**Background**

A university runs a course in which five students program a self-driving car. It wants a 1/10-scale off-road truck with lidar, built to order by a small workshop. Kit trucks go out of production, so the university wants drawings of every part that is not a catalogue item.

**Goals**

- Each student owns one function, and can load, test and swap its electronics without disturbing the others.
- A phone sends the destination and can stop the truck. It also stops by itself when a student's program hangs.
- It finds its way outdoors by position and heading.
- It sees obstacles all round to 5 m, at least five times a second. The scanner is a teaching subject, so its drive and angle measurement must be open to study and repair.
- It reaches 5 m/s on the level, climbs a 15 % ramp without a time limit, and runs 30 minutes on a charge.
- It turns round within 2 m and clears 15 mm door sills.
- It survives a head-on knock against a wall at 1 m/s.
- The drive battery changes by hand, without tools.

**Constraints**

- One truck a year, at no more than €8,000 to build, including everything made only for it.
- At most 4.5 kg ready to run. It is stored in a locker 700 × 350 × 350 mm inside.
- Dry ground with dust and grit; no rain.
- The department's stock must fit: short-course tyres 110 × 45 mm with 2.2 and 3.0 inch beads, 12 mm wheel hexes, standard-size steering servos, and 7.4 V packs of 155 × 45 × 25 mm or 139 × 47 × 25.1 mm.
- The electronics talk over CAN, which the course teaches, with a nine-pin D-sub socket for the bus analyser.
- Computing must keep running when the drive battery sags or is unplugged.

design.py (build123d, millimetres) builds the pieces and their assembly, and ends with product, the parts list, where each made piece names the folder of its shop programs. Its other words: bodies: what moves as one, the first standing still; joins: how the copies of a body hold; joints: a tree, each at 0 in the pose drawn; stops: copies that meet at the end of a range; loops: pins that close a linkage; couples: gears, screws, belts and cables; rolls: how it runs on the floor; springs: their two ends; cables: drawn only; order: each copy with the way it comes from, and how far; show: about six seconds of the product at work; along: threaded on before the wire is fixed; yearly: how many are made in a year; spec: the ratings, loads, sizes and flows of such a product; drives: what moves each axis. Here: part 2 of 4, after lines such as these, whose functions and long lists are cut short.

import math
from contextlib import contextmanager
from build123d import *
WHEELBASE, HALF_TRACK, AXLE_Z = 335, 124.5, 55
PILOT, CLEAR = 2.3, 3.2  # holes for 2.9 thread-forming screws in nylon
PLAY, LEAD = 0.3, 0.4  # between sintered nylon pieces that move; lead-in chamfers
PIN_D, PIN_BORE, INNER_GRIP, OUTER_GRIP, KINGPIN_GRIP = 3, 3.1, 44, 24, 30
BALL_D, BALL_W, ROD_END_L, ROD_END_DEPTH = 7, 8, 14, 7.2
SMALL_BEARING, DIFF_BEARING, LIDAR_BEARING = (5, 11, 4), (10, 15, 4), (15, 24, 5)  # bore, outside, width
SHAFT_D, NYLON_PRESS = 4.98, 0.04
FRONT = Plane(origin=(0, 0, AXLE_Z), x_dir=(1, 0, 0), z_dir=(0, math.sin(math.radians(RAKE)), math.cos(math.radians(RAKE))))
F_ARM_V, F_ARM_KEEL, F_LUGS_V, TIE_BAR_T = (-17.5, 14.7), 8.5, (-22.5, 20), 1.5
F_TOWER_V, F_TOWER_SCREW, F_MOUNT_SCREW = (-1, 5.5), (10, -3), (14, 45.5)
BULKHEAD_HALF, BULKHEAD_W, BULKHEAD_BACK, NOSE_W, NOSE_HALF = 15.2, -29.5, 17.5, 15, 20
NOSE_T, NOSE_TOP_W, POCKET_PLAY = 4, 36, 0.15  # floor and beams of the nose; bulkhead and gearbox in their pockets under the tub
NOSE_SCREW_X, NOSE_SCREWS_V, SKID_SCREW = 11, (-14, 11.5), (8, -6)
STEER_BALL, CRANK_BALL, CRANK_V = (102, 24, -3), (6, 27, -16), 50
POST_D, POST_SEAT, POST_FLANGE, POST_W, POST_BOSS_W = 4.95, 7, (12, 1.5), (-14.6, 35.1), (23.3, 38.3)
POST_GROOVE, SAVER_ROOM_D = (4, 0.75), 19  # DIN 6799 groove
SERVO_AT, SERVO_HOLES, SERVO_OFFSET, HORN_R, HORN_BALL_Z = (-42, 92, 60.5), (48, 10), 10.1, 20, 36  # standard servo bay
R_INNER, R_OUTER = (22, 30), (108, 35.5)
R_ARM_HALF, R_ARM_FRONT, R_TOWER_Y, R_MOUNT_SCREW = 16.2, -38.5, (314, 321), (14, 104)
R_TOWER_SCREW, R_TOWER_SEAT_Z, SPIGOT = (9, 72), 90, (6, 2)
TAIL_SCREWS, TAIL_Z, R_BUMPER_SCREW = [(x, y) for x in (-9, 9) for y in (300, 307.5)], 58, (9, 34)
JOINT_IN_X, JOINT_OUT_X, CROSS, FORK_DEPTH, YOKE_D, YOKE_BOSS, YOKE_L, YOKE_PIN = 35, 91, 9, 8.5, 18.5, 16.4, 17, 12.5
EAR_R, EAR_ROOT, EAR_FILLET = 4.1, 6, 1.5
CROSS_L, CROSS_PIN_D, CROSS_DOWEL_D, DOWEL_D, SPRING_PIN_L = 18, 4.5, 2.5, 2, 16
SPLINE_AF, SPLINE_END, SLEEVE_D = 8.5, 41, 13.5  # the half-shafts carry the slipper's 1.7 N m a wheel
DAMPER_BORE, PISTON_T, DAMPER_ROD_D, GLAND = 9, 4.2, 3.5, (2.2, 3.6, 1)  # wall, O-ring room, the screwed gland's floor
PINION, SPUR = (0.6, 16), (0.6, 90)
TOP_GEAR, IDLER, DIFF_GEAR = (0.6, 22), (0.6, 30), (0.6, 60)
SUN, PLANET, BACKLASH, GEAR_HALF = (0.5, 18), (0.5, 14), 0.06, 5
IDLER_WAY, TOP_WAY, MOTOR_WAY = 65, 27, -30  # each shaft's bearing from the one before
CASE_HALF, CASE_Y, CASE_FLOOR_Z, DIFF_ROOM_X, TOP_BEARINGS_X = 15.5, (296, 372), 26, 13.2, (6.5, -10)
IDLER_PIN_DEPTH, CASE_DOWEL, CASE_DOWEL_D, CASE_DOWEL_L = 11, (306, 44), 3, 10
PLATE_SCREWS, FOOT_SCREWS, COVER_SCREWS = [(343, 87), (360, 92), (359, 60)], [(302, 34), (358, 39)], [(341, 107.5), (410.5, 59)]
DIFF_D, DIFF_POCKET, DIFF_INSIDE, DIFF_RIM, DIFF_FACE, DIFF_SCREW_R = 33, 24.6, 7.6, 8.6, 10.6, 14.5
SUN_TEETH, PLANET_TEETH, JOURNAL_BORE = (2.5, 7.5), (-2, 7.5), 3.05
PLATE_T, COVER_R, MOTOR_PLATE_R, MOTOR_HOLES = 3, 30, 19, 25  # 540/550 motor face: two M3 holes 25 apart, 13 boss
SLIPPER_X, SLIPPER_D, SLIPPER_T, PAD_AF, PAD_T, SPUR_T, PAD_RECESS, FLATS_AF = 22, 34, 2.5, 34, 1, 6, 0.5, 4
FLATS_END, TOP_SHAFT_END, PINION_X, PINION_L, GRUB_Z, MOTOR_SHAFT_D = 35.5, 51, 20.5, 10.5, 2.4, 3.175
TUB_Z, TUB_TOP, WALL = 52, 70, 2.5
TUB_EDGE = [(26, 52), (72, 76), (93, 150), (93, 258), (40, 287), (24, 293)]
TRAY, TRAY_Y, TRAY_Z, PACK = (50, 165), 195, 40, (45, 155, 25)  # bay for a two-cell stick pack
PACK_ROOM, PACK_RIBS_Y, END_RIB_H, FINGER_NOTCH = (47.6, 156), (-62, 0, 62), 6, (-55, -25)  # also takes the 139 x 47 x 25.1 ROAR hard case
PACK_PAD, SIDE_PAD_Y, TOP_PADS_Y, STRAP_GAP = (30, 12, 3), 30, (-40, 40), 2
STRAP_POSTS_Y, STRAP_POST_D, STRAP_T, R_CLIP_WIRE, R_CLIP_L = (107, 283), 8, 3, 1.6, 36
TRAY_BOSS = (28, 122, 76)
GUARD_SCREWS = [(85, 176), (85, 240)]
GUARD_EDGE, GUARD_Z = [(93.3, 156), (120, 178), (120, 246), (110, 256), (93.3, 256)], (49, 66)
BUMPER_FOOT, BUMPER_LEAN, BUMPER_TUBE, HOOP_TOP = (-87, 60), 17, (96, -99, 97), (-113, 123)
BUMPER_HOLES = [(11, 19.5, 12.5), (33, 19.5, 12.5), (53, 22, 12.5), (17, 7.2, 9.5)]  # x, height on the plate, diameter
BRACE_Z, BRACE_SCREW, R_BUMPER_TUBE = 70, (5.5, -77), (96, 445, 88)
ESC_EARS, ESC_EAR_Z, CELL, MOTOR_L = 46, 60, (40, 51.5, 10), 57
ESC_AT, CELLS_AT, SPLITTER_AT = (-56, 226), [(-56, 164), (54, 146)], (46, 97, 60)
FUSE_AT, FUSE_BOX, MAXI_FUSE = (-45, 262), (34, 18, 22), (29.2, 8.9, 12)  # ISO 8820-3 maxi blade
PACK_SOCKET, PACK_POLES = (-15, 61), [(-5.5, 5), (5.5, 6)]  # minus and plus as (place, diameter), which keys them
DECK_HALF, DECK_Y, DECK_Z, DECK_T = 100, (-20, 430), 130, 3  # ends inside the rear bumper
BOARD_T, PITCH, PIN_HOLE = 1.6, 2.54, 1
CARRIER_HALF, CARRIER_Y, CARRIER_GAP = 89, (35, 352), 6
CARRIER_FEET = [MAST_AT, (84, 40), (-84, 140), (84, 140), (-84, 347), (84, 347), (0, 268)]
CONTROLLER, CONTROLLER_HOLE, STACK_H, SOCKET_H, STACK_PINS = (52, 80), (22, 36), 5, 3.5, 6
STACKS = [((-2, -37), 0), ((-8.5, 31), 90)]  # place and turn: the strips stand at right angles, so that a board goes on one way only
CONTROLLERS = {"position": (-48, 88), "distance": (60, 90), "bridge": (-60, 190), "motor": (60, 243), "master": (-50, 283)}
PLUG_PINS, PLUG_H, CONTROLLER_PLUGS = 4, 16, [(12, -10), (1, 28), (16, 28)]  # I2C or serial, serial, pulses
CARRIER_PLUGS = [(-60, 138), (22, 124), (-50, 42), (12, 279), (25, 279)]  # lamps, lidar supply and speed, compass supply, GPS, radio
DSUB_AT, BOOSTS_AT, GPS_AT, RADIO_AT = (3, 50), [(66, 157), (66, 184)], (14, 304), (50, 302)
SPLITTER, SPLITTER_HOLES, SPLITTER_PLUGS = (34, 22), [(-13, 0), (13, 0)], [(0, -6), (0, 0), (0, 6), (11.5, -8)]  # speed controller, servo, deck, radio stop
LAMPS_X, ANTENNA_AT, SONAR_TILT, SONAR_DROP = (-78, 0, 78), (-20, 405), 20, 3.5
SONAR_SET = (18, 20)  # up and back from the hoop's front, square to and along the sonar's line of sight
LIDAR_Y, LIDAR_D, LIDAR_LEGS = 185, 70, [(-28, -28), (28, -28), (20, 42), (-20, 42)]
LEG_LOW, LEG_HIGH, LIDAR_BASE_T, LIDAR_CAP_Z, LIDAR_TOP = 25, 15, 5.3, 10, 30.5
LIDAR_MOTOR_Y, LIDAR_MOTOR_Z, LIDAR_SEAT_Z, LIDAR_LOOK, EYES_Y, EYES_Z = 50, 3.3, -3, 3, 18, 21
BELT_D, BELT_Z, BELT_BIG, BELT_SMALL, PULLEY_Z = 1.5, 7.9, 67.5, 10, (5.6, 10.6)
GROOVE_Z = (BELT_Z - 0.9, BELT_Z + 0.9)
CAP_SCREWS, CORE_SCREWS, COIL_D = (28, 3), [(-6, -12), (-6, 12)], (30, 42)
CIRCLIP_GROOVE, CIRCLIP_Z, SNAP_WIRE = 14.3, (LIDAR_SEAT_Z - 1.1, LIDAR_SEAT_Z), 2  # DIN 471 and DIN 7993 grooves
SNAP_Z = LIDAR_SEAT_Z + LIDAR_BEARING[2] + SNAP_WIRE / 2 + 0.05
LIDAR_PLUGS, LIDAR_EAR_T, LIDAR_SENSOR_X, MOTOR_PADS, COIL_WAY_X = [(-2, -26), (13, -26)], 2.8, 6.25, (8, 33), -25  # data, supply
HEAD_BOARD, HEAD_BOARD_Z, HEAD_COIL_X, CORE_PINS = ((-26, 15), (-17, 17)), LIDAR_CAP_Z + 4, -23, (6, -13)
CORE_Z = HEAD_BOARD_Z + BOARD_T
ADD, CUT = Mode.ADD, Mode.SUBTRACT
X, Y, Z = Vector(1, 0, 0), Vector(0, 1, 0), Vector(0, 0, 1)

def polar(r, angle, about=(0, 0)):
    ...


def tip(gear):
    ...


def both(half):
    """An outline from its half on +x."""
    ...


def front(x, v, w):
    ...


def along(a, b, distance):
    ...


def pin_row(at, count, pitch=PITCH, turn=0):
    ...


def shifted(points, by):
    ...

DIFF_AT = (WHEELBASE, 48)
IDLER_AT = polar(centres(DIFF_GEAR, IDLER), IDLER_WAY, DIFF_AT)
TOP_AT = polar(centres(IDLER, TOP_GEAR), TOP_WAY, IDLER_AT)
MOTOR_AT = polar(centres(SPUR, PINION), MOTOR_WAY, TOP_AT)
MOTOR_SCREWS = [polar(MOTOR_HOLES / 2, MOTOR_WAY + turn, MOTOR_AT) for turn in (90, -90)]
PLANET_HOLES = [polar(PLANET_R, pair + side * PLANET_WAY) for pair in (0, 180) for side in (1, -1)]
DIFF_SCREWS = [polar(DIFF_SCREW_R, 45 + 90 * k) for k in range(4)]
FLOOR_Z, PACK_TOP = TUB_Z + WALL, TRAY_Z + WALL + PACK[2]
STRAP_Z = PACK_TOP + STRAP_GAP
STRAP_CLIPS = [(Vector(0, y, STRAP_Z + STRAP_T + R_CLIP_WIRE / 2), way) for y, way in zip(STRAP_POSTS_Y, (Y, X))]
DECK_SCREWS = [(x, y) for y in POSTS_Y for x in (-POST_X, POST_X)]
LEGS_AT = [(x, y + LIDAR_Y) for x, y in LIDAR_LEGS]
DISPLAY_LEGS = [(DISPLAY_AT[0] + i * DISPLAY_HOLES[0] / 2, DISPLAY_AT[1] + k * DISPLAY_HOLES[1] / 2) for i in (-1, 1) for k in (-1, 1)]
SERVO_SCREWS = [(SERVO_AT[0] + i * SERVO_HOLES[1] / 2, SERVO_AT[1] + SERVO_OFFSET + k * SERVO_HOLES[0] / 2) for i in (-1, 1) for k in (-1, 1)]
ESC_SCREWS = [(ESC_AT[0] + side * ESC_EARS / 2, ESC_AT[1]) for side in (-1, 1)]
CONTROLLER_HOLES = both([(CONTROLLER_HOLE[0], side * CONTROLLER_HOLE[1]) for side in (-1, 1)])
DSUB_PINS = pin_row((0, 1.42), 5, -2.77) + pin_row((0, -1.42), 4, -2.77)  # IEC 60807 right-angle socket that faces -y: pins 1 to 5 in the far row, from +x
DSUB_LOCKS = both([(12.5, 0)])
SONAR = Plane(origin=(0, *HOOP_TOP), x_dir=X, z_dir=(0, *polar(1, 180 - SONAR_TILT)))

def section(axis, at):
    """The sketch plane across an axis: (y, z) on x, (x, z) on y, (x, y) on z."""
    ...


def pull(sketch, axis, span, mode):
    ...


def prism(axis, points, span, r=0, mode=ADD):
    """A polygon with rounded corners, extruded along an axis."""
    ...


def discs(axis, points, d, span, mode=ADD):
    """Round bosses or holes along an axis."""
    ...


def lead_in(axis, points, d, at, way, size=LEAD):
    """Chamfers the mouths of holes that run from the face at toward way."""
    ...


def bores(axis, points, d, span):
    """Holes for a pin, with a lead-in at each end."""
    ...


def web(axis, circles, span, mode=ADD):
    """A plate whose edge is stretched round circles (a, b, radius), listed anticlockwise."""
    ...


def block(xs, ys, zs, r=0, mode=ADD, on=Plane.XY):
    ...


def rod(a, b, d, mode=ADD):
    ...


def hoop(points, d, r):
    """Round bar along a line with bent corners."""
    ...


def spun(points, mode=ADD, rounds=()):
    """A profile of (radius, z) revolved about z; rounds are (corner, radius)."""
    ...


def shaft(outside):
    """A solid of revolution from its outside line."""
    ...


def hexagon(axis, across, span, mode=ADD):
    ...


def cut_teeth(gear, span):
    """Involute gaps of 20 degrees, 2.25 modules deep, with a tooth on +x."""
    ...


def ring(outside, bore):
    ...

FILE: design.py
# ---------------------------------------------------------------- transmission

def gearbox_half(side):
    """One half of the case, from the joint face at x = 0 toward that side."""
    span = lambda a, b: tuple(sorted((side * a, side * b)))
    top_bearing = abs(TOP_BEARINGS_X[side < 0]) + SMALL_BEARING[2]
    diff_bearing, drum = DIFF_ROOM_X + DIFF_BEARING[2], tip(DIFF_GEAR) + 3.1
    tower, tower_screw = R_TOWER_Y[1], [(side * R_TOWER_SCREW[0], R_TOWER_SCREW[1])]
    with BuildPart() as half:
        web("x", [(*DIFF_AT, drum), (*TOP_AT, 9.7), (*PLATE_SCREWS[1], 4), (*PLATE_SCREWS[0], 4)], span(0, 9))
        discs("x", [DIFF_AT], 2 * drum - 0.6, span(0, CASE_HALF))
        prism("x", [(CASE_Y[0], CASE_FLOOR_Z), (CASE_Y[1], CASE_FLOOR_Z), (CASE_Y[1], 40), (358, 44), (320, TUB_Z), (CASE_Y[0], TUB_Z)], span(0, CASE_HALF))
        discs("x", PLATE_SCREWS, 7.4, span(0, CASE_HALF))
        discs("x", [TOP_AT], 16, span(0, CASE_HALF))
        discs("x", [IDLER_AT], 10, span(0, 13))
        discs("x", [DIFF_AT], 20, span(0, diff_bearing + 1.3))
        prism("x", [(tower, 60), (tower + 13, 60), (tower + 13, 78), (tower + 4, R_TOWER_SEAT_Z), (tower, R_TOWER_SEAT_Z)], span(0, CASE_HALF - 1))  # seat for the tower
        discs("y", tower_screw, SPIGOT[0], (tower - SPIGOT[1], tower))
        for y in (WHEELBASE - INNER_GRIP / 2, WHEELBASE + R_ARM_HALF + PLAY):
            lug = (y, y + INNER_GRIP / 2 - R_ARM_HALF - PLAY)
            web("y", [(side * R_INNER[0], R_INNER[1], 4.5), (side * 14, R_INNER[1] + 0.5, 4.4)], lug)  # hinge lugs
            bores("y", [(side * R_INNER[0], R_INNER[1])], PIN_BORE, lug)
        for at, d, depth in ((DIFF_AT, 2 * tip(DIFF_GEAR) + 1.2, GEAR_HALF + 1), (DIFF_AT, DIFF_D + 1.6, DIFF_ROOM_X), (DIFF_AT, DIFF_BEARING[1] - NYLON_PRESS, diff_bearing), (DIFF_AT, DIFF_BEARING[1] - 2, 20),
                             (IDLER_AT, 2 * tip(IDLER) + 1.2, GEAR_HALF + 0.8), (TOP_AT, 2 * tip(TOP_GEAR) + 1, GEAR_HALF + 0.6), (TOP_AT, SMALL_BEARING[1] - NYLON_PRESS, top_bearing), (TOP_AT, 9, 12 if side > 0 else 20)):
            discs("x", [at], d, span(0, depth), CUT)
        discs("x", [IDLER_AT], 7, span(GEAR_HALF + 0.1, 7))
        discs("x", [IDLER_AT], SMALL_BEARING[0] - side * NYLON_PRESS, span(0, IDLER_PIN_DEPTH), CUT)  # the idler's pin and a dowel align the halves
        discs("x", [CASE_DOWEL], CASE_DOWEL_D - side * NYLON_PRESS, span(0, CASE_DOWEL_L / 2 + 1), CUT)
        discs("x", PLATE_SCREWS + FOOT_SCREWS, PILOT if side > 0 else CLEAR, span(0, CASE_HALF), CUT)
        for at, d, depth in ((DIFF_AT, DIFF_BEARING[1] - NYLON_PRESS, DIFF_ROOM_X), (TOP_AT, SMALL_BEARING[1] - NYLON_PRESS, GEAR_HALF + 0.6),
                             (IDLER_AT, SMALL_BEARING[0] - side * NYLON_PRESS, GEAR_HALF + 0.1), (CASE_DOWEL, CASE_DOWEL_D - side * NYLON_PRESS, 0)):
            lead_in("x", [at], d, side * depth, side)
        discs("y", tower_screw, PILOT, (tower - SPIGOT[1], tower + 10.5), CUT)
        discs("y", [(side * R_BUMPER_SCREW[0], R_BUMPER_SCREW[1])], PILOT, (CASE_Y[1] - 10, CASE_Y[1]), CUT)
        discs("z", [p for p in TAIL_SCREWS if p[0] * side > 0], PILOT, (TUB_Z - 11, TUB_Z), CUT)
    return half.part


def make_left_gearbox_half():
    return gearbox_half(1)


def make_right_gearbox_half():
    return gearbox_half(-1)


DIFF_END = DIFF_ROOM_X + DIFF_BEARING[2]
DIFF_HUB = [(DIFF_D / 2, DIFF_FACE), (5.75, DIFF_FACE), (5.75, DIFF_ROOM_X), (5, DIFF_ROOM_X), (5, DIFF_END - 0.3), (4.7, DIFF_END)]
DIFF_CASE = [(DIFF_D / 2, -DIFF_RIM), (DIFF_D / 2, -GEAR_HALF), (tip(DIFF_GEAR), -GEAR_HALF), (tip(DIFF_GEAR), GEAR_HALF), (DIFF_D / 2, GEAR_HALF), *DIFF_HUB]
DIFF_LID = [(DIFF_POCKET / 2 - 0.02, DIFF_INSIDE), (DIFF_POCKET / 2 - 0.02, DIFF_RIM), (DIFF_D / 2, DIFF_RIM), *DIFF_HUB]
SUN_BORE, DIFF_TAP = 5.05, (7, 8.5)


def make_differential_case():
    with BuildPart() as case:
        shaft(DIFF_CASE)
        cut_teeth(DIFF_GEAR, (-GEAR_HALF, GEAR_HALF))
        discs("z", [(0, 0)], DIFF_POCKET, (-DIFF_RIM, DIFF_INSIDE), CUT)
        discs("z", [(0, 0)], SUN_BORE, (0, DIFF_END), CUT)
        discs("z", PLANET_HOLES, JOURNAL_BORE, (0, DIFF_FACE), CUT)
        discs("z", DIFF_SCREWS, 2, (-DIFF_RIM, DIFF_TAP[0] - DIFF_RIM), CUT)
        discs("z", DIFF_SCREWS, 1.6, (-DIFF_RIM, DIFF_TAP[1] - DIFF_RIM), CUT)
    return case.part


def make_differential_lid():
    with BuildPart() as lid:
        shaft(DIFF_LID)
        discs("z", [(0, 0)], SUN_BORE, (0, DIFF_END), CUT)
        discs("z", PLANET_HOLES, JOURNAL_BORE, (0, DIFF_FACE), CUT)
        discs("z", DIFF_SCREWS, 2.2, (0, DIFF_FACE), CUT)
    return lid.part


SUN_END, SUN_PIN = JOINT_IN_X - FORK_DEPTH - 0.5, JOINT_IN_X - YOKE_PIN
SUN_GEAR = [(SHAFT_D / 2, 0.1), (SHAFT_D / 2, SUN_TEETH[0]), (tip(SUN), SUN_TEETH[0]), (tip(SUN), SUN_TEETH[1]), (SHAFT_D / 2, SUN_TEETH[1]), (SHAFT_D / 2, SUN_END - 0.3), (SHAFT_D / 2 - 0.3, SUN_END)]
PLANET_GEAR = [(1.2, -10.3), (1.5, -10), (1.5, -PLANET_TEETH[1]), (2.5, -PLANET_TEETH[1]), (2.5, PLANET_TEETH[0]), (tip(PLANET), PLANET_TEETH[0]), (tip(PLANET), PLANET_TEETH[1]), (1.5, PLANET_TEETH[1]), (1.5, 10), (1.2, 10.3)]


def make_sun_gear():
    with BuildPart() as sun:
        shaft(SUN_GEAR)
        cut_teeth(SUN, SUN_TEETH)
        discs("x", [(0, SUN_PIN)], DOWEL_D, (-3, 3), CUT)
    return sun.part


def make_planet_gear():
    with BuildPart() as planet:
        shaft(PLANET_GEAR)
        cut_teeth(PLANET, PLANET_TEETH)
    return planet.part


IDLER_LAND, IDLER_SEAT, IDLER_BORE = GEAR_HALF - SMALL_BEARING[2], SMALL_BEARING[1] - 0.01, 9.5


def make_idler_gear():
    with BuildPart() as idler:
        shaft([(tip(IDLER), -GEAR_HALF), (tip(IDLER), GEAR_HALF)])
        cut_teeth(IDLER, (-GEAR_HALF, GEAR_HALF))
        for d, span in ((IDLER_BORE, (-GEAR_HALF, GEAR_HALF)), (IDLER_SEAT, (IDLER_LAND, GEAR_HALF)), (IDLER_SEAT, (-GEAR_HALF, -IDLER_LAND))):
            discs("z", [(0, 0)], d, span, CUT)
        for way in (1, -1):
            lead_in("z", [(0, 0)], IDLER_SEAT, -way * GEAR_HALF, way)
    return idler.part


TOP_SHAFT = [(SHAFT_D / 2 - 0.3, -TOP_BEARINGS_X[0] - 4.5), (SHAFT_D / 2, -TOP_BEARINGS_X[0] - 4.2), (SHAFT_D / 2, -TOP_BEARINGS_X[0]), (3.2, -TOP_BEARINGS_X[0]), (3.2, -GEAR_HALF), (tip(TOP_GEAR), -GEAR_HALF),
             (tip(TOP_GEAR), GEAR_HALF), (3.2, GEAR_HALF), (3.2, -TOP_BEARINGS_X[1]), (SHAFT_D / 2, -TOP_BEARINGS_X[1]), (SHAFT_D / 2, FLATS_END), (2, FLATS_END), (2, TOP_SHAFT_END - 0.5), (1.5, TOP_SHAFT_END)]


def make_top_shaft():
    with BuildPart() as top:
        shaft(TOP_SHAFT)
        cut_teeth(TOP_GEAR, (-GEAR_HALF, GEAR_HALF))
        for side in (-1, 1):
            block((-3, 3), (side * FLATS_AF / 2, side * 3), (SLIPPER_X, FLATS_END), mode=CUT)
    return top.part


def octagon(across):
    return [polar(across / 2 / math.cos(math.pi / 8), 22.5 + 45 * k) for k in range(8)]


SPUR_BORE, SPUR_SEAT, PAD_CORNER = 9.5, SMALL_BEARING[1] - NYLON_PRESS, 3.5
SPUR_BEARING_Z = SPUR_T - PAD_RECESS - SMALL_BEARING[2]


def make_spur_gear():
    with BuildPart() as spur:
        shaft([(tip(SPUR), 0), (tip(SPUR), SPUR_T)])
        cut_teeth(SPUR, (0, SPUR_T))
        for z in (0, SPUR_T - PAD_RECESS):
            prism("z", octagon(PAD_AF + 0.3), (z, z + PAD_RECESS), PAD_CORNER, CUT)
        discs("z", [(0, 0)], SPUR_BORE, (0, SPUR_T), CUT)
        discs("z", [(0, 0)], SPUR_SEAT, (SPUR_BEARING_Z, SPUR_T), CUT)  # it turns on a ball bearing when the clutch slips
        lead_in("z", [(0, 0)], SPUR_SEAT, SPUR_T - PAD_RECESS, -1)
    return spur.part


def make_slipper_pad():
    with BuildPart() as pad:
        prism("z", octagon(PAD_AF), (0, PAD_T), PAD_CORNER)
        discs("z", [(0, 0)], 13, (0, PAD_T), CUT)
    return pad.part


def make_slipper_plate():
    with BuildPart() as plate:
        with BuildSketch():
            Circle(SLIPPER_D / 2)
            with PolarLocations(12, 8):
                Circle(1.5, mode=CUT)
        extrude(amount=SLIPPER_T)
        with BuildSketch():
            Circle(2.55)
            Rectangle(6, FLATS_AF + 0.1, mode=Mode.INTERSECT)
        extrude(amount=SLIPPER_T, mode=CUT)
    return plate.part


PINION_BORE = 3.2


def make_pinion():
    with BuildPart() as pinion:
        shaft([(tip(PINION), 0), (tip(PINION), PINION_L)])
        cut_teeth(PINION, (0, PINION_L))
        discs("z", [(0, 0)], PINION_BORE, (0, PINION_L), CUT)
        discs("x", [(0, GRUB_Z)], 3, (0, 6), CUT)
    return pinion.part


def cover_outline(axis, span, less=0, mode=ADD):
    web(axis, [(*TOP_AT, COVER_R - less), (*MOTOR_AT, MOTOR_PLATE_R - less)], span, mode)


def make_motor_plate():
    swing = [polar(MOTOR_HOLES, MOTOR_WAY + 90 + turn, MOTOR_SCREWS[1]) for turn in (-2.5, 2.5)]
    with BuildPart() as plate:
        cover_outline("z", (0, PLATE_T))
        discs("z", COVER_SCREWS, 11, (0, PLATE_T))
        discs("z", [TOP_AT], 9, (0, PLATE_T), CUT)
        discs("z", [MOTOR_AT], 14.5, (0, PLATE_T), CUT)
        discs("z", [*PLATE_SCREWS, MOTOR_SCREWS[1]], CLEAR, (0, PLATE_T), CUT)
        web("z", [(*p, CLEAR / 2) for p in swing], (0, PLATE_T), CUT)  # slot that sets the mesh
        discs("z", COVER_SCREWS, 3, (0, PLATE_T), CUT)
    return plate.part


def make_gear_cover():
    with BuildPart() as cover:
        cover_outline("z", (-19, 0))
        fillet(cover.faces().sort_by(Axis.Z)[0].edges(), 2)
        discs("z", COVER_SCREWS, 9.6, (-3, 0))
        discs("z", [TOP_AT], 17, (-35.5, -18))
        cover_outline("z", (-17.2, 0), 1.8, CUT)
        discs("z", [TOP_AT], 13, (-33.7, 0), CUT)
        discs("z", COVER_SCREWS, CLEAR, (-3, 0), CUT)
    return cover.part


def fork(bore):
    """The two ears of a universal joint, with the joint's centre at the origin and its pin on x; they widen to their roots and blend into the hub."""
    gap, flank = CROSS / 2 + 0.15, math.degrees(math.atan2(EAR_ROOT - EAR_R, FORK_DEPTH))
    shoulder = polar(EAR_R, -flank)
    with BuildPart() as ears:
        with BuildSketch(section("x", -YOKE_D)) as side:
            Polygon(*both([shoulder, (EAR_ROOT, FORK_DEPTH + 0.2), (YOKE_D, FORK_DEPTH + 0.2), (YOKE_D, FORK_DEPTH + 1)]), align=None)
            fillet(side.vertices().filter_by(lambda p: abs(abs(p.X) - EAR_ROOT) < 0.01), EAR_FILLET)
            Circle(EAR_R)
        pull(side.sketch, "x", (-YOKE_D, YOKE_D), ADD)
        prism("y", both([(gap, -8), (gap, FORK_DEPTH)]), (-YOKE_D, YOKE_D), EAR_FILLET, CUT)
        discs("z", [(0, 0)], YOKE_D - 0.4, (-6, FORK_DEPTH + 1), Mode.INTERSECT)
        shaft([(YOKE_D / 2, FORK_DEPTH + 0.5), (YOKE_D / 2, FORK_DEPTH + 1.5), (SLEEVE_D / 2, FORK_DEPTH + 3)])
        discs("x", [(0, 0)], bore, (-YOKE_D, YOKE_D), CUT)
    return ears.part


def make_yoke():
    ears = fork(CROSS_PIN_D + 0.1)
    with BuildPart() as yoke:
        add(ears)
        shaft([(YOKE_BOSS / 2, FORK_DEPTH + 1), (YOKE_BOSS / 2, YOKE_L - 1.5), (5.5, YOKE_L - 0.5), (3.3, YOKE_L - 0.5), (3.3, YOKE_L)])
        discs("z", [(0, 0)], 5, (FORK_DEPTH, YOKE_L), CUT)
        discs("x", [(0, YOKE_PIN)], DOWEL_D, (-YOKE_D, YOKE_D), CUT)
    return yoke.part


def make_inner_half_shaft():
    ears = fork(CROSS_DOWEL_D + 0.1)
    with BuildPart() as male:
        add(ears)
        hexagon("z", SPLINE_AF, (FORK_DEPTH + 2, SPLINE_END))
        spun([(SPLINE_AF / 2 - 0.6, SPLINE_END), (SPLINE_AF / 2 + 1, SPLINE_END - 2), (SPLINE_AF / 2 + 1, SPLINE_END)], CUT)  # lead-in
    return male.part


def make_outer_half_shaft():
    ears = fork(CROSS_DOWEL_D + 0.1)
    with BuildPart() as female:
        add(ears)
        shaft([(SLEEVE_D / 2, FORK_DEPTH + 3), (SLEEVE_D / 2, SPLINE_END - 1), (SLEEVE_D / 2 - 0.5, SPLINE_END)])
        hexagon("z", SPLINE_AF + PLAY, (FORK_DEPTH + 3, SPLINE_END), CUT)
        lead_in("z", [(0, 0)], SPLINE_AF + PLAY, SPLINE_END, -1, 0.9)
        discs("z", [(0, 0)], 4, (FORK_DEPTH, SPLINE_END), CUT)  # lets the powder and the air out
    return female.part


CROSS_DOWEL_SEAT = CROSS_DOWEL_D - 0.02


def make_cross_block():
    with BuildPart() as cube:
        Box(CROSS, CROSS, CROSS)
        discs("x", [(0, 0)], CROSS_PIN_D, (-CROSS, CROSS), CUT)
        discs("y", [(0, 0)], CROSS_DOWEL_SEAT, (-CROSS, CROSS), CUT)
    return cube.part


CROSS_PIN = [(CROSS_PIN_D / 2 - 0.3, -CROSS_L / 2), (CROSS_PIN_D / 2 - 0.02, 0.3 - CROSS_L / 2), (CROSS_PIN_D / 2 - 0.02, CROSS_L / 2 - 0.3), (CROSS_PIN_D / 2 - 0.3, CROSS_L / 2)]


def make_cross_pin():
    with BuildPart() as pin:
        shaft(CROSS_PIN)
        discs("x", [(0, 0)], CROSS_DOWEL_D + 0.05, (-3, 3), CUT)
    return pin.part


# ---------------------------------------------------------------- tub, guards and bumpers

def pocket(on, half, mouth, shoulder, depth):
    """A seat that a module slides into, between two cheeks with lead-ins and up to a shoulder."""
    cheek, way = half + POCKET_PLAY, math.copysign(1, shoulder - mouth)
    with BuildSketch(on) as outline:
        Polygon(*both([(cheek + 1, mouth), (cheek, mouth + 2 * way), (cheek, shoulder)]), align=None)
    extrude(outline.sketch, depth, dir=on.z_dir, mode=CUT)


def make_tub():
    tray_x, tray_y = TRAY[0] / 2, TRAY[1] / 2
    servo_y = SERVO_AT[1] + SERVO_OFFSET
    splitter = [(SPLITTER_AT[0] + x, SPLITTER_AT[1] + y) for x, y in SPLITTER_HOLES]
    post, root, tray_front = lambda w: front(0, CRANK_V, w), F_TOWER_V[1] + 0.5, TRAY_Y - tray_y - 1
    beam = [tuple(front(0, v, w))[1:] for v, w in ((root, NOSE_TOP_W), (root, NOSE_W), (48, NOSE_W))] + [(tray_front, FLOOR_Z - 1), (tray_front, 66), (98, 76), (56, 76)]
    with BuildPart() as tub:
        with BuildSketch(Plane.XY.offset(TUB_Z)) as plan:
            Polygon(*both(TUB_EDGE), align=None)
            fillet(plan.vertices(), 12)
        extrude(amount=TUB_TOP - TUB_Z)
        chamfer(tub.faces().sort_by(Axis.Z)[0].edges(), 1.5)
        with BuildSketch(Plane.XY.offset(FLOOR_Z)):
            offset(plan.sketch_local, -WALL)
        extrude(amount=TUB_TOP - FLOOR_Z, mode=CUT)
        block((-NOSE_HALF, NOSE_HALF), (-20, 53), (NOSE_W, NOSE_W + NOSE_T), on=FRONT)  # kicked-up nose
        for side in (-1, 1):  # two deep beams carry the bumper's load from the tower back to the tray
            block((side * (NOSE_HALF - WALL), side * NOSE_HALF), (-20, 8), (NOSE_W, 27), on=FRONT)
            prism("x", beam, sorted((side * (NOSE_HALF - NOSE_T), side * NOSE_HALF)))
        block((-NOSE_HALF, NOSE_HALF), (root, BULKHEAD_BACK + 3.5), (NOSE_W - 3.5, NOSE_W), on=FRONT)
        pocket(FRONT.offset(NOSE_W - 3.5), BULKHEAD_HALF, root, BULKHEAD_BACK, 3.5)
        block((-NOSE_HALF, NOSE_HALF), (279, 312), (TUB_Z, TAIL_Z))  # tail
        block((-NOSE_HALF, NOSE_HALF), (CASE_Y[0] - 4, 312), (TUB_Z - 5, TUB_Z))
        pocket(Plane.XY.offset(TUB_Z - 5), CASE_HALF, 312, CASE_Y[0], 5)
        for y, xs in ((114, (0, 82)), (194, (-91.5, 91.5)), (262, (0, 83))):  # ribs
            block(xs, (y - 1, y + 1), (FLOOR_Z - 1, 58))
        for side in (-1, 1):
            prism("x", [(279, FLOOR_Z), (312, FLOOR_Z), (312, TAIL_Z + 2), (294, 68), (279, 66)], sorted((side * (NOSE_HALF - NOSE_T), side * NOSE_HALF)))
            discs("z", [(side * TRAY_BOSS[0], TRAY_BOSS[1])], 7, (TUB_Z, TRAY_BOSS[2]))
            discs("z", [(side * TRAY_BOSS[0], TRAY_BOSS[1])], PILOT, (TRAY_BOSS[2] - 9, TRAY_BOSS[2]), CUT)
        block((-tray_x - WALL, tray_x + WALL), (TRAY_Y - tray_y - WALL, TRAY_Y + tray_y + WALL), (TRAY_Z, 66), 4)
        block((-tray_x, tray_x), (TRAY_Y - tray_y, TRAY_Y + tray_y), (TRAY_Z + WALL, 80), 2, CUT)
        for side in (-1, 1):  # ribs that lead the pack in and locate it
            wide, long, bed = PACK_ROOM[0] / 2, PACK_ROOM[1] / 2, TRAY_Z + WALL
            for y in PACK_RIBS_Y:
                prism("y", [(side * x, z) for x, z in ((wide, bed - 1), (tray_x + 1, bed - 1), (tray_x + 1, 64), (wide, 57))], (TRAY_Y + y - 1, TRAY_Y + y + 1))
            prism("x", [(TRAY_Y + side * y, bed + z) for y, z in ((long, -1), (tray_y + 1, -1), (tray_y + 1, END_RIB_H + 5), (long, END_RIB_H - 2))], (-1, 1))
        prism("x", [(TRAY_Y + y, z) for y, z in ((FINGER_NOTCH[0], FLOOR_Z + 0.5), (FINGER_NOTCH[1], FLOOR_Z + 0.5), (FINGER_NOTCH[1] + 5, 75), (FINGER_NOTCH[0] - 5, 75))], (-tray_x - WALL - 1, tray_x + WALL + 1), 5, CUT)  # finger notches
        for y in (-50, 0, 50):  # cooling slots under the pack
            block((-12, 12), (TRAY_Y + y - 16, TRAY_Y + y + 16), (TRAY_Z, TRAY_Z + WALL), 6, CUT)
        for centre, way in STRAP_CLIPS:  # posts for the pack's strap
            discs("z", [(0, centre.Y)], STRAP_POST_D + 2.6, (FLOOR_Z - 1, STRAP_Z))
            discs("z", [(0, centre.Y)], STRAP_POST_D, (STRAP_Z, centre.Z + 4.5))
            rod(centre - way * 5, centre + way * 5, 2, CUT)
        for points, span in ((both(GUARD_SCREWS), (TUB_Z, 63)), (SERVO_SCREWS, (TUB_Z - 2, SERVO_AT[2] - 2.5)), (splitter, (TUB_Z, SPLITTER_AT[2])), (ESC_SCREWS, (TUB_Z, ESC_EAR_Z))):
            discs("z", points, 7, span)
            discs("z", points, PILOT, span, CUT)
        block((SERVO_AT[0] - 10.3, SERVO_AT[0] + 10.3), (servo_y - 20.5, servo_y + 20.5), (TUB_Z - 2, 62), mode=CUT)
        rod(post(NOSE_W), post(POST_BOSS_W[0] + 3), SAVER_ROOM_D + 2 * WALL)  # dome over the saver's spring, and the steering post's boss
        rod(post(POST_BOSS_W[0]), post(POST_BOSS_W[1]), POST_SEAT + 7)
        rod(post(NOSE_W - 5), post(POST_BOSS_W[0]), SAVER_ROOM_D, CUT)
        rod(post(POST_BOSS_W[0]), post(POST_W[1] + 0.2), POST_SEAT, CUT)
        rod(post(POST_W[1]), post(POST_BOSS_W[1] + 10), CLEAR, CUT)
        for x, v in both([(NOSE_SCREW_X, v) for v in NOSE_SCREWS_V]):
            rod(front(x, v, NOSE_W), front(x, v, NOSE_W + NOSE_T), CLEAR, CUT)
        discs("z", TAIL_SCREWS, CLEAR, (TUB_Z, TAIL_Z), CUT)
    return tub.part


def make_pack_strap():
    with BuildPart() as strap:
        web("z", [(0, y, 7) for y in STRAP_POSTS_Y], (STRAP_Z, STRAP_Z + STRAP_T))
        block((-1.25, 1.25), (STRAP_POSTS_Y[0] + 20, STRAP_POSTS_Y[1] - 8), (STRAP_Z, STRAP_Z + 9))
        bores("z", [(0, y) for y in STRAP_POSTS_Y], STRAP_POST_D + 2 * PLAY, (STRAP_Z, STRAP_Z + STRAP_T))
    return strap.part


def make_pack_pad():  # takes up the pack's play
    length, width, thick = PACK_PAD
    with BuildPart() as pad:
        block((-length / 2, length / 2), (-width / 2, width / 2), (0, thick), 2)
    return pad.part


def make_left_guard():
    low, top = GUARD_Z
    with BuildPart() as guard:
        with BuildSketch(Plane.XY.offset(low)) as plan:
            Polygon(*GUARD_EDGE, align=None)
            fillet(plan.vertices().filter_by(lambda p: p.X > 100), 6)
        extrude(amount=top - low)
        with BuildSketch(Plane.XY.offset(low + 3)):
            offset(plan.sketch_local, -WALL)
        extrude(amount=top - low, mode=CUT)
        for y in (184, 205, 226):
            block((100, 113), (y, y + 16), (low, top), 3, CUT)
        prism("x", [(181, low + 1), (181, low - 6), (185, low - 6), (189, low + 1)], (GUARD_EDGE[1][0] - WALL, GUARD_EDGE[1][0]))  # toe
        for x, y in GUARD_SCREWS:
            block((x - 6, 97), (y - 7, y + 7), (low, TUB_Z), 2)
        discs("z", GUARD_SCREWS, CLEAR, (low, TUB_Z), CUT)
    return guard.part


def make_right_guard():
    left = make_left_guard()
    with BuildPart() as guard:
        mirror(left, Plane.YZ)
    return guard.part


def make_front_bumper():
    half, y, z = BUMPER_TUBE
    foot, heel = Vector(0, *BUMPER_FOOT), front(0, F_LUGS_V[0], BULKHEAD_W - 4)
    plate = Plane(origin=foot, x_dir=X, z_dir=(0, *polar(1, 180 + BUMPER_LEAN)))
    skid, run = Plane(origin=foot, x_dir=X, z_dir=X.cross(heel - foot)), (heel - foot).length
    with BuildPart() as bumper:
        with BuildSketch(plate) as face:
            Polygon(*both([(36, 0), (58, 9), (64, 37)]), align=None)
            fillet(face.vertices().group_by(Axis.Y)[1], 12)
            for x, up, d in BUMPER_HOLES:
                with Locations((x, up), (-x, up)):
                    Circle(d / 2, mode=CUT)
        extrude(amount=-3.5)
        for x, up, d in BUMPER_HOLES:  # the holes flare toward the front
            with Locations(plate * Pos(x, up), plate * Pos(-x, up)):
                Cone(d / 2, d / 2 + 1, 1, align=(Align.CENTER, Align.CENTER, Align.MAX), mode=CUT)
        with BuildSketch(skid):
            Polygon(*both([(36, 0.5), (27, run - 4), (14, run)]), align=None)
        extrude(amount=3.5)
        for x in (-24, -12, 0, 12, 24):  # ribs under the skid
            block((x - 2, x + 2), (8, run - 5), (-6, 1), 1.5, on=skid)
        block((-14, 14), (F_LUGS_V[0] - 2, 1), (BULKHEAD_W - 4, BULKHEAD_W), 2, on=FRONT)  # tongue under the bulkhead
        rod((-half, y, z), (half, y, z), 8.5)
        hoop([(-60, y, z), (-40, *HOOP_TOP), (40, *HOOP_TOP), (60, y, z)], 7, 12)
        for side in (-1, 1):
            hoop([(side * 45, *along((y, z), HOOP_TOP, 22)), (side * 72, *along((y, z), HOOP_TOP, 22)), (side * 85, y, z)], 6, 9)
            rod((side * half, y, z), (side * (half - 5), y, z), 5.5, CUT)
            rod(front(side * SKID_SCREW[0], SKID_SCREW[1], BULKHEAD_W - 4), front(side * SKID_SCREW[0], SKID_SCREW[1], BULKHEAD_W), CLEAR, CUT)
        block((-10, 10), (BUMPER_FOOT[0], BRACE_SCREW[1] + 4), (BUMPER_FOOT[1], BRACE_Z), 1)  # shelf for the brace
        discs("z", both([BRACE_SCREW]), PILOT, (BRACE_Z - 10, BRACE_Z), CUT)
    return bumper.part


def make_bumper_brace():
    with BuildPart() as brace:
        with BuildSketch(Plane.XY.offset(BRACE_Z)):
            with Locations((0, -47)):
                RectangleRounded(66, 50, 18)
                RectangleRounded(61, 45, 15.5, mode=CUT)
                for turn in (-35, 35):
                    Rectangle(66, 2, rotation=turn)
        extrude(amount=8)
        block((-11, 11), (BRACE_SCREW[1] - 5, -70), (BRACE_Z, BRACE_Z + 3), 2)
        block((-16, 16), (-24, -18), (BRACE_Z, 85), 1)
        block((-17, 17), (-28, NOSE_SCREWS_V[0] + 5), (NOSE_W + 4, NOSE_W + 7), 2, on=FRONT)
        discs("z", both([BRACE_SCREW]), CLEAR, (BRACE_Z, BRACE_Z + 3), CUT)
        for x in (-NOSE_SCREW_X, NOSE_SCREW_X):
            rod(front(x, NOSE_SCREWS_V[0], NOSE_W), front(x, NOSE_SCREWS_V[0], 25), CLEAR, CUT)
    return brace.part


def make_rear_bumper():
    half, y, z = R_BUMPER_TUBE
    with BuildPart() as bumper:
        rod((-half, y, z), (half, y, z), 8.5)
        hoop([(-91, y, z), (-84, y, z + 27), (84, y, z + 27), (91, y, z)], 6.5, 9)
        for side in (-1, 1):  # struts and motor guard
            rod((side * 32, y, z), (side * 32, y, z + 27), 5.5)
            hoop([(side * 20, 395, 30.5), (side * 20, 420, 30.5), (side * 50, y, z)], 7.5, 10)
        prism("z", both([(15, CASE_Y[1]), (22, 396), (22, 414)]), (CASE_FLOOR_Z, CASE_FLOOR_Z + 4))
        block((-15, 15), (CASE_Y[1], CASE_Y[1] + 4), (CASE_FLOOR_Z, 40))
        prism("x", [(CASE_Y[1] + 3, 29), (412, 29), (CASE_Y[1] + 3, 40)], (-2, 2))
        discs("y", both([R_BUMPER_SCREW]), CLEAR, (CASE_Y[1], CASE_Y[1] + 4), CUT)
    return bumper.part


def make_sonar_bracket():
    up, back = SONAR_SET
    with BuildPart() as bracket:
        block((-6, 11), (-6, up + 13 - SONAR_DROP), (4 - back, 6 - back), 1, on=SONAR)
        block((-6, 8), (-5, 5), (6 - back, 0), on=SONAR)  # arm that reaches back from the hoop
        rod((-9, *HOOP_TOP), (9, *HOOP_TOP), 7.04, CUT)  # saddle on the hoop
    return bracket.part


# ---------------------------------------------------------------- deck and boards

def make_deck():
    with BuildPart() as deck:
        block((-DECK_HALF, DECK_HALF), DECK_Y, (0, DECK_T), 1)
        discs("z", DECK_SCREWS + CARRIER_FEET, 3.4, (0, DECK_T), CUT)
    return deck.part


def board(xs, ys, screws, pins, clear=CLEAR):
    with BuildPart() as bare:
        block(xs, ys, (0, BOARD_T), 2)
        discs("z", screws, clear, (0, BOARD_T), CUT)
        discs("z", pins, PIN_HOLE, (0, BOARD_T), CUT)
    return bare.part


def plug_pins(places):
    return [p for at in places for p in pin_row(at, PLUG_PINS)]


def stack_rows(centre=(0, 0)):
    return [shifted(pin_row(at, STACK_PINS, turn=turn), centre) for at, turn in STACKS]

def make_carrier_board():
    holes = [p for centre in CONTROLLERS.values() for p in shifted(CONTROLLER_HOLES, centre)] + CARRIER_FEET + LEGS_AT + DISPLAY_LEGS + shifted(DSUB_LOCKS, DSUB_AT)
    pins = [p for centre in CONTROLLERS.values() for row in stack_rows(centre) for p in row] + plug_pins([*CARRIER_PLUGS, *BOOSTS_AT, GPS_AT, RADIO_AT]) + shifted(DSUB_PINS, DSUB_AT)
    return board((-CARRIER_HALF, CARRIER_HALF), CARRIER_Y, holes, pins)


def make_controller_board():
    x, y = CONTROLLER[0] / 2, CONTROLLER[1] / 2
    return board((-x, x), (-y, y), CONTROLLER_HOLES, [p for row in stack_rows() for p in row] + plug_pins(CONTROLLER_PLUGS))


def make_distribution_board():
    x, y = SPLITTER[0] / 2, SPLITTER[1] / 2
    return board((-x, x), (-y, y), SPLITTER_HOLES, plug_pins(SPLITTER_PLUGS))


LIDAR_BOARD = ((-32, 32), (-32, 46))


def make_lidar_board():
    return board(*LIDAR_BOARD, LIDAR_LEGS, plug_pins(LIDAR_PLUGS))


HEAD_CORE_PINS = (CORE_PINS[0], -CORE_PINS[1])  # the head board lies face down


def make_head_board():
    return board(*HEAD_BOARD, CORE_SCREWS, plug_pins([HEAD_CORE_PINS]), 2.7)


# ---------------------------------------------------------------- lidar

LIDAR_MOTOR_SCREWS = both([(8.5, LIDAR_MOTOR_Y)])


def make_lidar_base():
    _, outside, width = LIDAR_BEARING
    with BuildPart() as base:
        web("z", [(0, 0, LIDAR_D / 2), (0, LIDAR_MOTOR_Y, 15)], (0, LIDAR_BASE_T))
        for x, y in LIDAR_LEGS:
            web("z", [(x, y, 4.1), (x * 0.7, y * 0.7, 6)], (0, LIDAR_BASE_T))
        shaft([(29, -5.5), (31, -3.5), (31, 0)])
        shaft([(16, -11), (19, -10), (19, -5)])
        discs("z", [(0, 0)], outside - NYLON_PRESS, (LIDAR_SEAT_Z, LIDAR_BASE_T), CUT)  # bearing seat
        lead_in("z", [(0, 0)], outside - NYLON_PRESS, LIDAR_BASE_T, -1, 0.6)
        discs("z", [(0, 0)], outside - 1.4, (LIDAR_SEAT_Z - 2, 0), CUT)
        with Locations((0, 0, SNAP_Z)):
            Torus(outside / 2, SNAP_WIRE / 2 + 0.1, mode=CUT)
        discs("z", [(0, CAP_SCREWS[0])], 3.6, (-6, 0), CUT)  # a driver reaches the cap's screws here
        discs("z", [(0, 0)], 28, (-11, LIDAR_SEAT_Z - 2), CUT)
        spun([(COIL_D[0] / 2 - 0.2, 3.8), (22, 3.8), (22, -3), (29, -3), (29, 6), (COIL_D[0] / 2 - 0.2, 6)], CUT)  # coil seat and core-out
        discs("z", [(COIL_WAY_X, 0)], 4, (-6, 0), CUT)  # way for the coil's lead
        discs("z", [(0, LIDAR_MOTOR_Y)], 25, (0, LIDAR_MOTOR_Z), CUT)
        discs("z", [(0, LIDAR_MOTOR_Y)], 6.2, (0, LIDAR_BASE_T), CUT)
        discs("z", LIDAR_MOTOR_SCREWS, 2.2, (0, LIDAR_BASE_T), CUT)
        discs("z", LIDAR_LEGS, CLEAR, (0, LIDAR_BASE_T), CUT)
        discs("z", LIDAR_LEGS, 5.8, (LIDAR_EAR_T, LIDAR_BASE_T), CUT)
    return base.part


CAP_SCREWS_AT = [polar(CAP_SCREWS[0], 360 / CAP_SCREWS[1] * k) for k in range(CAP_SCREWS[1])]


def make_lidar_turntable():
    hub, seat, r = LIDAR_BEARING[0] / 2, LIDAR_SEAT_Z + LIDAR_BEARING[2], LIDAR_D / 2
    with BuildPart() as table:
        spun([(5.5, -10), (hub - 0.5, -10), (hub - 0.5, -6.2), (hub, -5.7), (hub, seat), (hub + 1, seat), (hub + 1, 7.5), (31, 7.5), (31, 5.8), (r - 0.3, 5.8), (r - 0.3, LIDAR_CAP_Z), (5.5, LIDAR_CAP_Z)])
        floor = (BELT_BIG - BELT_D) / 2
        spun([(floor, GROOVE_Z[0]), (r, GROOVE_Z[0]), (r, GROOVE_Z[1]), (floor, GROOVE_Z[1])], CUT, [((floor, z), 0.7) for z in GROOVE_Z])
        spun([(CIRCLIP_GROOVE / 2, z) for z in CIRCLIP_Z] + [(hub + 1, z) for z in CIRCLIP_Z[::-1]], CUT)
        with Locations((0, 0, -8.5)):
            with PolarLocations(hub - 1, 12):  # teeth for the angle sensor
                Box(4, 1.5, 3, mode=CUT)
        block((-hub - 1, 0), (-1.1, 1.1), (-10, -7), mode=CUT)  # one wider gap marks the zero
        discs("z", CORE_SCREWS, 5, (LIDAR_CAP_Z, HEAD_BOARD_Z))
        discs("z", CORE_SCREWS, 1.7, (7, HEAD_BOARD_Z), CUT)
        discs("z", CAP_SCREWS_AT, 2.4, (7, LIDAR_CAP_Z), CUT)
        discs("z", [(HEAD_COIL_X, 0)], 3, (7, LIDAR_CAP_Z), CUT)  # way for the coil's lead
    return table.part


def make_lidar_cap():
    r = LIDAR_D / 2
    with BuildPart() as cap:
        spun([(r - 1.6, LIDAR_CAP_Z), (r, LIDAR_CAP_Z), (r - 0.5, LIDAR_TOP), (0, LIDAR_TOP), (0, LIDAR_TOP - 1.6), (r - 2.1, LIDAR_TOP - 1.6)], rounds=[((r - 0.5, LIDAR_TOP), 1.2)])
        discs("z", CAP_SCREWS_AT, 5.5, (LIDAR_CAP_Z, LIDAR_TOP - 1))
        discs("z", CAP_SCREWS_AT, 1.7, (LIDAR_CAP_Z, LIDAR_CAP_Z + 8), CUT)
        discs("x", [(-EYES_Y, EYES_Z)], 11, (20, r), CUT)  # camera window
        discs("x", [(EYES_Y, EYES_Z)], 7, (20, r), CUT)  # laser window
        web("x", [(-EYES_Y, EYES_Z, 5), (-EYES_Y + 7, EYES_Z, 4)], (20, r), CUT)  # the camera looks across toward the laser's beam
    return cap.part


PULLEY = [(6, PULLEY_Z[0]), (6, GROOVE_Z[0]), *[((BELT_SMALL - BELT_D) / 2, z) for z in GROOVE_Z], (6, GROOVE_Z[1]), (6, PULLEY_Z[1])]
PULLEY_BORE = 2.03  # bonded on the motor's shaft with retaining compound


def make_lidar_pulley():
    return ring(PULLEY, PULLEY_BORE)


# ---------------------------------------------------------------- bought parts

def screw(d, length, head, high, drive, point=0.4):
    """Head on z = 0 and shank down; drive is the key's size, or 0 for a cross recess."""
    with BuildPart() as piece:
        shaft([(max(d / 2 - point, 0.3), -length), (d / 2, -length + point), (d / 2, 0), (head / 2, 0), (head / 2, high * 0.45), (head * 0.3, high)])
        if drive:
            hexagon("z", drive, (high * 0.3, high), CUT)
        else:
            block((-d / 2, d / 2), (-0.3, 0.3), (high * 0.4, high), mode=CUT)
            block((-0.3, 0.3), (-d / 2, d / 2), (high * 0.4, high), mode=CUT)
    return piece.part


def make_tapping_screw(length):
    return screw(2.9, length, 5.5, 2.4, 0, 2.3)


def make_small_tapping_screw(length):
    return screw(2.2, length, 4.2, 1.8, 0, 1.7)


def make_button_screw(length):
    return screw(3, length, 5.7, 1.65, 2)


def make_pan_screw(d, length):
    return screw(d, length, 5.6 if d == 3 else 4, 0.8 * d, 0)


def make_lid_screw():
    with BuildPart() as piece:
        shaft([(0.7, -8), (1, -7.7), (1, 0), (1.9, 0), (1.9, 2)])
        hexagon("z", 1.5, (1, 2), CUT)
    return piece.part


def make_set_screw():
    with BuildPart() as piece:
        shaft([(1.15, -3), (1.5, -2.65), (1.5, 0)])
        hexagon("z", 1.5, (-1.2, 0), CUT)
    return piece.part


def make_nut(d, across, high, collar=0):
    with BuildPart() as nut:
        hexagon("z", across, (0, high))
        if collar:
            shaft([(across / 2 - 0.2, high), (across / 2 - 0.7, high + collar)])
        discs("z", [(0, 0)], d, (0, high + collar), CUT)
    return nut.part


def make_washer(bore, outside, thick):
    return ring([(outside / 2, 0), (outside / 2, thick)], bore)


def make_dowel(d, length):
    with BuildPart() as pin:
        shaft([(d / 2 - 0.2, 0), (d / 2, 0.3), (d / 2, length - 0.3), (d / 2 - 0.2, length)])
    return pin.part


def make_spring_pin():
    with BuildPart() as pin:
        spun([(0.6, -SPRING_PIN_L), (0.8, -SPRING_PIN_L), (DOWEL_D / 2, 0.45 - SPRING_PIN_L), (DOWEL_D / 2, -0.45), (0.8, 0), (0.6, 0)])
        block((-0.12, 0.12), (-DOWEL_D, 0), (-SPRING_PIN_L, 0), mode=CUT)
    return pin.part


def make_circlip():
    inner, lug, band, gap, wide, eye = CIRCLIP_GROOVE / 2, 3.6, 2.2, 3.3, 3.4, 1.7
    across = (gap + wide) / 2
    with BuildPart() as clip:
        with BuildSketch() as flat:
            with Locations((0, 0.2 * band)):
                Circle(inner + 0.8 * band)
            with Locations(*both([(across, -0.6 * inner)])):
                Rectangle(wide, inner + lug, align=(Align.CENTER, Align.MAX))
            Circle(inner + lug, mode=Mode.INTERSECT)
            Circle(inner, mode=CUT)
            Rectangle(gap, inner + 2 * lug, align=(Align.CENTER, Align.MAX), mode=CUT)
            fillet(flat.vertices(), 0.15 * band)
            with Locations(*both([(across, -math.sqrt((inner + lug - eye) ** 2 - across ** 2))])):
                Circle(eye / 2, mode=CUT)
        extrude(amount=1)
    return clip.part


def make_snap_ring():
    with BuildPart() as snap:
        with BuildSketch(Plane.XZ):
            with Locations((LIDAR_BEARING[1] / 2, 0)):
                Circle(SNAP_WIRE / 2)
        revolve(axis=Axis.Z, revolution_arc=315)
    return snap.part


def make_r_clip():
    """On a post along z, with its straight leg on x."""
    grip, eye, bend, y = (STRAP_POST_D + R_CLIP_WIRE) / 2 + 0.05, 2.4 * R_CLIP_WIRE, 2 * R_CLIP_WIRE, 3.2 * R_CLIP_WIRE
    x = math.sqrt((grip + bend) ** 2 - y ** 2)
    back = -x - math.sqrt((bend + eye) ** 2 - (y - eye) ** 2)
    f, g, end = eye / (eye + bend), grip / (grip + bend), R_CLIP_L + back - eye - R_CLIP_WIRE / 2
    with BuildPart() as clip:
        with BuildLine() as wire:
            last = Line((end, 0), (back, 0))
            for point in ((back - f * (x + back), eye + f * (y - eye)), (-g * x, g * y), (g * x, g * y), (x + 0.77 * bend, y - 0.64 * bend)):
                last = TangentArc(last @ 1, point, tangent=last % 1)
        with BuildSketch(Plane((end, 0, 0), z_dir=-X)):
            Circle(R_CLIP_WIRE / 2)
        sweep(path=wire.line)
    return clip.part


def make_e_clip(groove, outside, thick):
    """Open toward -x."""
    with BuildPart() as clip:
        discs("z", [(0, 0)], outside, (0, thick))
        discs("z", [(0, 0)], groove, (0, thick), CUT)
        prism("z", [(0, 0.42 * groove), (-0.3 * groove, 0.42 * groove), (-outside, outside / 2), (-outside, -outside / 2), (-0.3 * groove, -0.42 * groove), (0, -0.42 * groove)], (0, thick), mode=CUT)
    return clip.part


def ball_row(bore, outside, width, play):
    """The line between a bearing's rings; the balls are a ridge on the inner one."""
    race = (0.7 * bore + 0.3 * outside) / 2 + play
    return [(race, 0.3), (race, width / 2 - 0.8 - play), (race + 0.8, width / 2 - 0.8 - play), (race + 0.8, width / 2 + 0.8 + play), (race, width / 2 + 0.8 + play), (race, width - 0.3)]


def make_outer_ring(bore, outside, width):
    r = outside / 2
    with BuildPart() as piece:
        spun([*ball_row(bore, outside, width, 0.03), (r - 0.7, width - 0.3), (r - 0.7, width), (r, width), (r, 0), (r - 0.7, 0), (r - 0.7, 0.3)])
    return piece.part


def make_inner_ring(bore, outside, width):
    row = ball_row(bore, outside, width, 0)
    return ring([(row[0][0], 0), *row[1:-1], (row[0][0], width)], bore)


def make_rod_end():
    with BuildPart() as eye:
        web("z", [(0, 0, 5.2), (6.5, 0, 2.3)], (-1.5, 1.5))
        discs("x", [(0, 0)], 5.6, (6, ROD_END_L))
        Sphere(BALL_D / 2 + 0.03, mode=CUT)
        discs("x", [(0, 0)], 3, (ROD_END_L - ROD_END_DEPTH, ROD_END_L), CUT)
    return eye.part


def make_pivot_ball():
    with BuildPart() as ball:
        Sphere(BALL_D / 2)
        discs("z", [(0, 0)], 4.1, (-BALL_W / 2, BALL_W / 2))
        discs("z", [(0, 0)], 3, (-BALL_W / 2, BALL_W / 2), CUT)
    return ball.part


def make_o_ring():
    with BuildPart() as seal:
        Torus((DAMPER_ROD_D + 1.5) / 2, 0.75)
    return seal.part


def make_diaphragm():
    with BuildPart() as cup:
        spun([(0, 3.4), (2.4, 3.4), (3.2, 0), (5.5, 0), (5.5, 2), (3.4, 2), (2.9, 4), (0, 4)])
    return cup.part


def motor_can(d, length, boss, boss_h, shaft_d, holes, thread):
    with BuildPart() as can:
        shaft([(d / 2 - 0.5, -length), (d / 2 - 0.5, -length + 2.5), (d / 2, -length + 2.5), (d / 2, -0.9), (d / 2 - 0.9, 0), (boss / 2, 0), (boss / 2, boss_h)])
        discs("z", [(0, 0)], shaft_d + 0.04, (-6, boss_h), CUT)
        discs("z", both([(holes / 2, 0)]), thread, (-4, 0), CUT)
        for side in (-1, 1):
            block((side * d / 3 - 0.25, side * d / 3 + 0.25), (-d / 16, d / 16), (-length - d / 9, -length))  # terminals
    return can.part


def make_drive_motor():
    plain = motor_can(36, MOTOR_L, 13, 4.5, MOTOR_SHAFT_D, MOTOR_HOLES, 3)
    with BuildPart() as can:
        add(plain)
        for side in (-1, 1):
            block((-6, 6), (side * 16, side * 19), (-15, -7), mode=CUT)  # fan windows
        discs("z", [(0, 0)], MOTOR_SHAFT_D + 0.04, (-MOTOR_L, 0), CUT)
    return can.part


def make_drive_rotor():
    with BuildPart() as rotor:
        shaft([(MOTOR_SHAFT_D / 2, -MOTOR_L - 1), (MOTOR_SHAFT_D / 2, 16)])
        block((1.3, 2), (-2, 2), (5.2, 16), mode=CUT)
    return rotor.part


def make_lidar_motor():
    return motor_can(24.4, 12.3, 6, 1.2, 2, 2 * LIDAR_MOTOR_SCREWS[0][0], 2)


def make_lidar_rotor():
    with BuildPart() as rotor:
        shaft([(1, -5.9), (1, 7.8), (0.8, 8)])
    return rotor.part


def make_lidar_belt():
    slope = math.degrees(math.asin((BELT_BIG - BELT_SMALL) / 2 / LIDAR_MOTOR_Y))
    big, small = polar(BELT_BIG / 2, slope), polar(BELT_SMALL / 2, slope, (0, LIDAR_MOTOR_Y))
    with BuildPart() as belt:
        with BuildLine() as middle:
            Line(big, small)
            ThreePointArc(small, (0, LIDAR_MOTOR_Y + BELT_SMALL / 2), (-small[0], small[1]))
            Line((-small[0], small[1]), (-big[0], big[1]))
            ThreePointArc((-big[0], big[1]), (0, -BELT_BIG / 2), big)
        with BuildSketch(Plane(origin=(*big, 0), z_dir=(*polar(1, slope + 90), 0))):
            Circle(BELT_D / 2)
        sweep(path=middle.wire())
    return belt.part


def make_range_core():
    with BuildPart() as core:
        block((-16, 18), (-22, 22), (0, BOARD_T), 6)
        block((4, 14), (-EYES_Y - 4, EYES_Y + 4), (BOARD_T, 12), 1)
        discs("x", [(-EYES_Y, EYES_Z - CORE_Z)], 9, (8, 23))  # camera lens
        discs("x", [(EYES_Y, EYES_Z - CORE_Z)], 6, (8, 24))  # laser
        block((-13, -3), (-5, 5), (BOARD_T, 3))
        square_pins(PLUG_PINS, (-3, 0), at=CORE_PINS)
        discs("z", CORE_SCREWS, 2.4, (0, BOARD_T), CUT)
    return core.part


def make_angle_sensor():
    with BuildPart() as sensor:
        block((-4.5, 4.5), (-2, 2), (0, 8.5))
        block((-1.5, 1.5), (-2, 2), (4.4, 8.5), mode=CUT)
    return sensor.part


def make_servo_case():
    with BuildPart() as case:
        block((-SERVO_OFFSET - 20.2, 20.2 - SERVO_OFFSET), (-10, 10), (-26.7, 10), 1)
        block((-SERVO_OFFSET - 27.3, 27.3 - SERVO_OFFSET), (-9.5, 9.5), (0, 2.5), 1.6)
        discs("z", [(0, 0)], 13, (10, 11.6))
        discs("z", [(0, 0)], 6, (8, 11.6), CUT)
        discs("z", [(k * SERVO_HOLES[0] / 2 - SERVO_OFFSET, i * SERVO_HOLES[1] / 2) for i in (-1, 1) for k in (-1, 1)], 3.4, (0, 2.5), CUT)
    return case.part


def make_servo_output():  # 5.9 spline of 25 teeth; the horn goes on it with a screw of its own, and is drawn as one with it
    face = SERVO_AT[2] - HORN_BALL_Z - BALL_W / 2
    with BuildPart() as output:
        shaft([(2.95, 8), (2.95, 12), (4.6, 12), (4.6, face)])
        web("z", [(0, 0, 4.5), (0, -HORN_R, 3.4)], (12, face))
        discs("z", [(0, -HORN_R)], PILOT, (12, face), CUT)
    return output.part


def make_speed_controller():
    with BuildPart() as case:
        block((-19, 19), (-26, 26), (0, 17), 3)
        web("z", [(-ESC_EARS / 2, 0, 4), (ESC_EARS / 2, 0, 4)], (ESC_EAR_Z - FLOOR_Z, ESC_EAR_Z - FLOOR_Z + 2.5))
        for x in range(-14, 15, 4):
            block((x - 0.8, x + 0.8), (-10, 16), (17, 25))  # heat sink
        discs("z", [(-10, -18)], 7, (17, 19))  # on/off button
        discs("z", both([(ESC_EARS / 2, 0)]), 3.4, (0, 10), CUT)
    return case.part


def slab(x, y, z, r):
    with BuildPart() as piece:
        block((-x / 2, x / 2), (-y / 2, y / 2), (0, z), r)
        chamfer(piece.faces().sort_by(Axis.Z)[-1].edges(), r / 3)
    return piece.part


def make_traction_pack():
    plain = slab(*PACK, 4)
    with BuildPart() as pack:
        add(plain)
        for y, d in PACK_POLES:
            discs("z", shifted([(0, y)], PACK_SOCKET), d, (PACK[2] - 13, PACK[2]), CUT)
    return pack.part


def make_bullet_plug(d):
    with BuildPart() as piece:
        shaft([(d / 2 - 0.5, -12), (d / 2, -11), (d / 2, 0), (4.2, 0), (4.2, 8), (3, 10)])
    return piece.part


def make_fuse_holder():
    x, y, z = FUSE_BOX
    with BuildPart() as piece:
        block((-x / 2, x / 2), (-y / 2, y / 2), (0, z), 2)
        block((-MAXI_FUSE[0] / 2, MAXI_FUSE[0] / 2), (y / 2 - 1 - MAXI_FUSE[1], y / 2 - 1), (z, z + MAXI_FUSE[2]), 0.5)  # the blade fuse pulls out upward
    return piece.part


def square_pins(count, span, mode=ADD, at=(0, 0)):
    with BuildSketch(Plane.XY.offset(span[0])) as row:
        with Locations(*pin_row(at, count)):
            Rectangle(0.64, 0.64)
    pull(row.sketch, "z", span, mode)
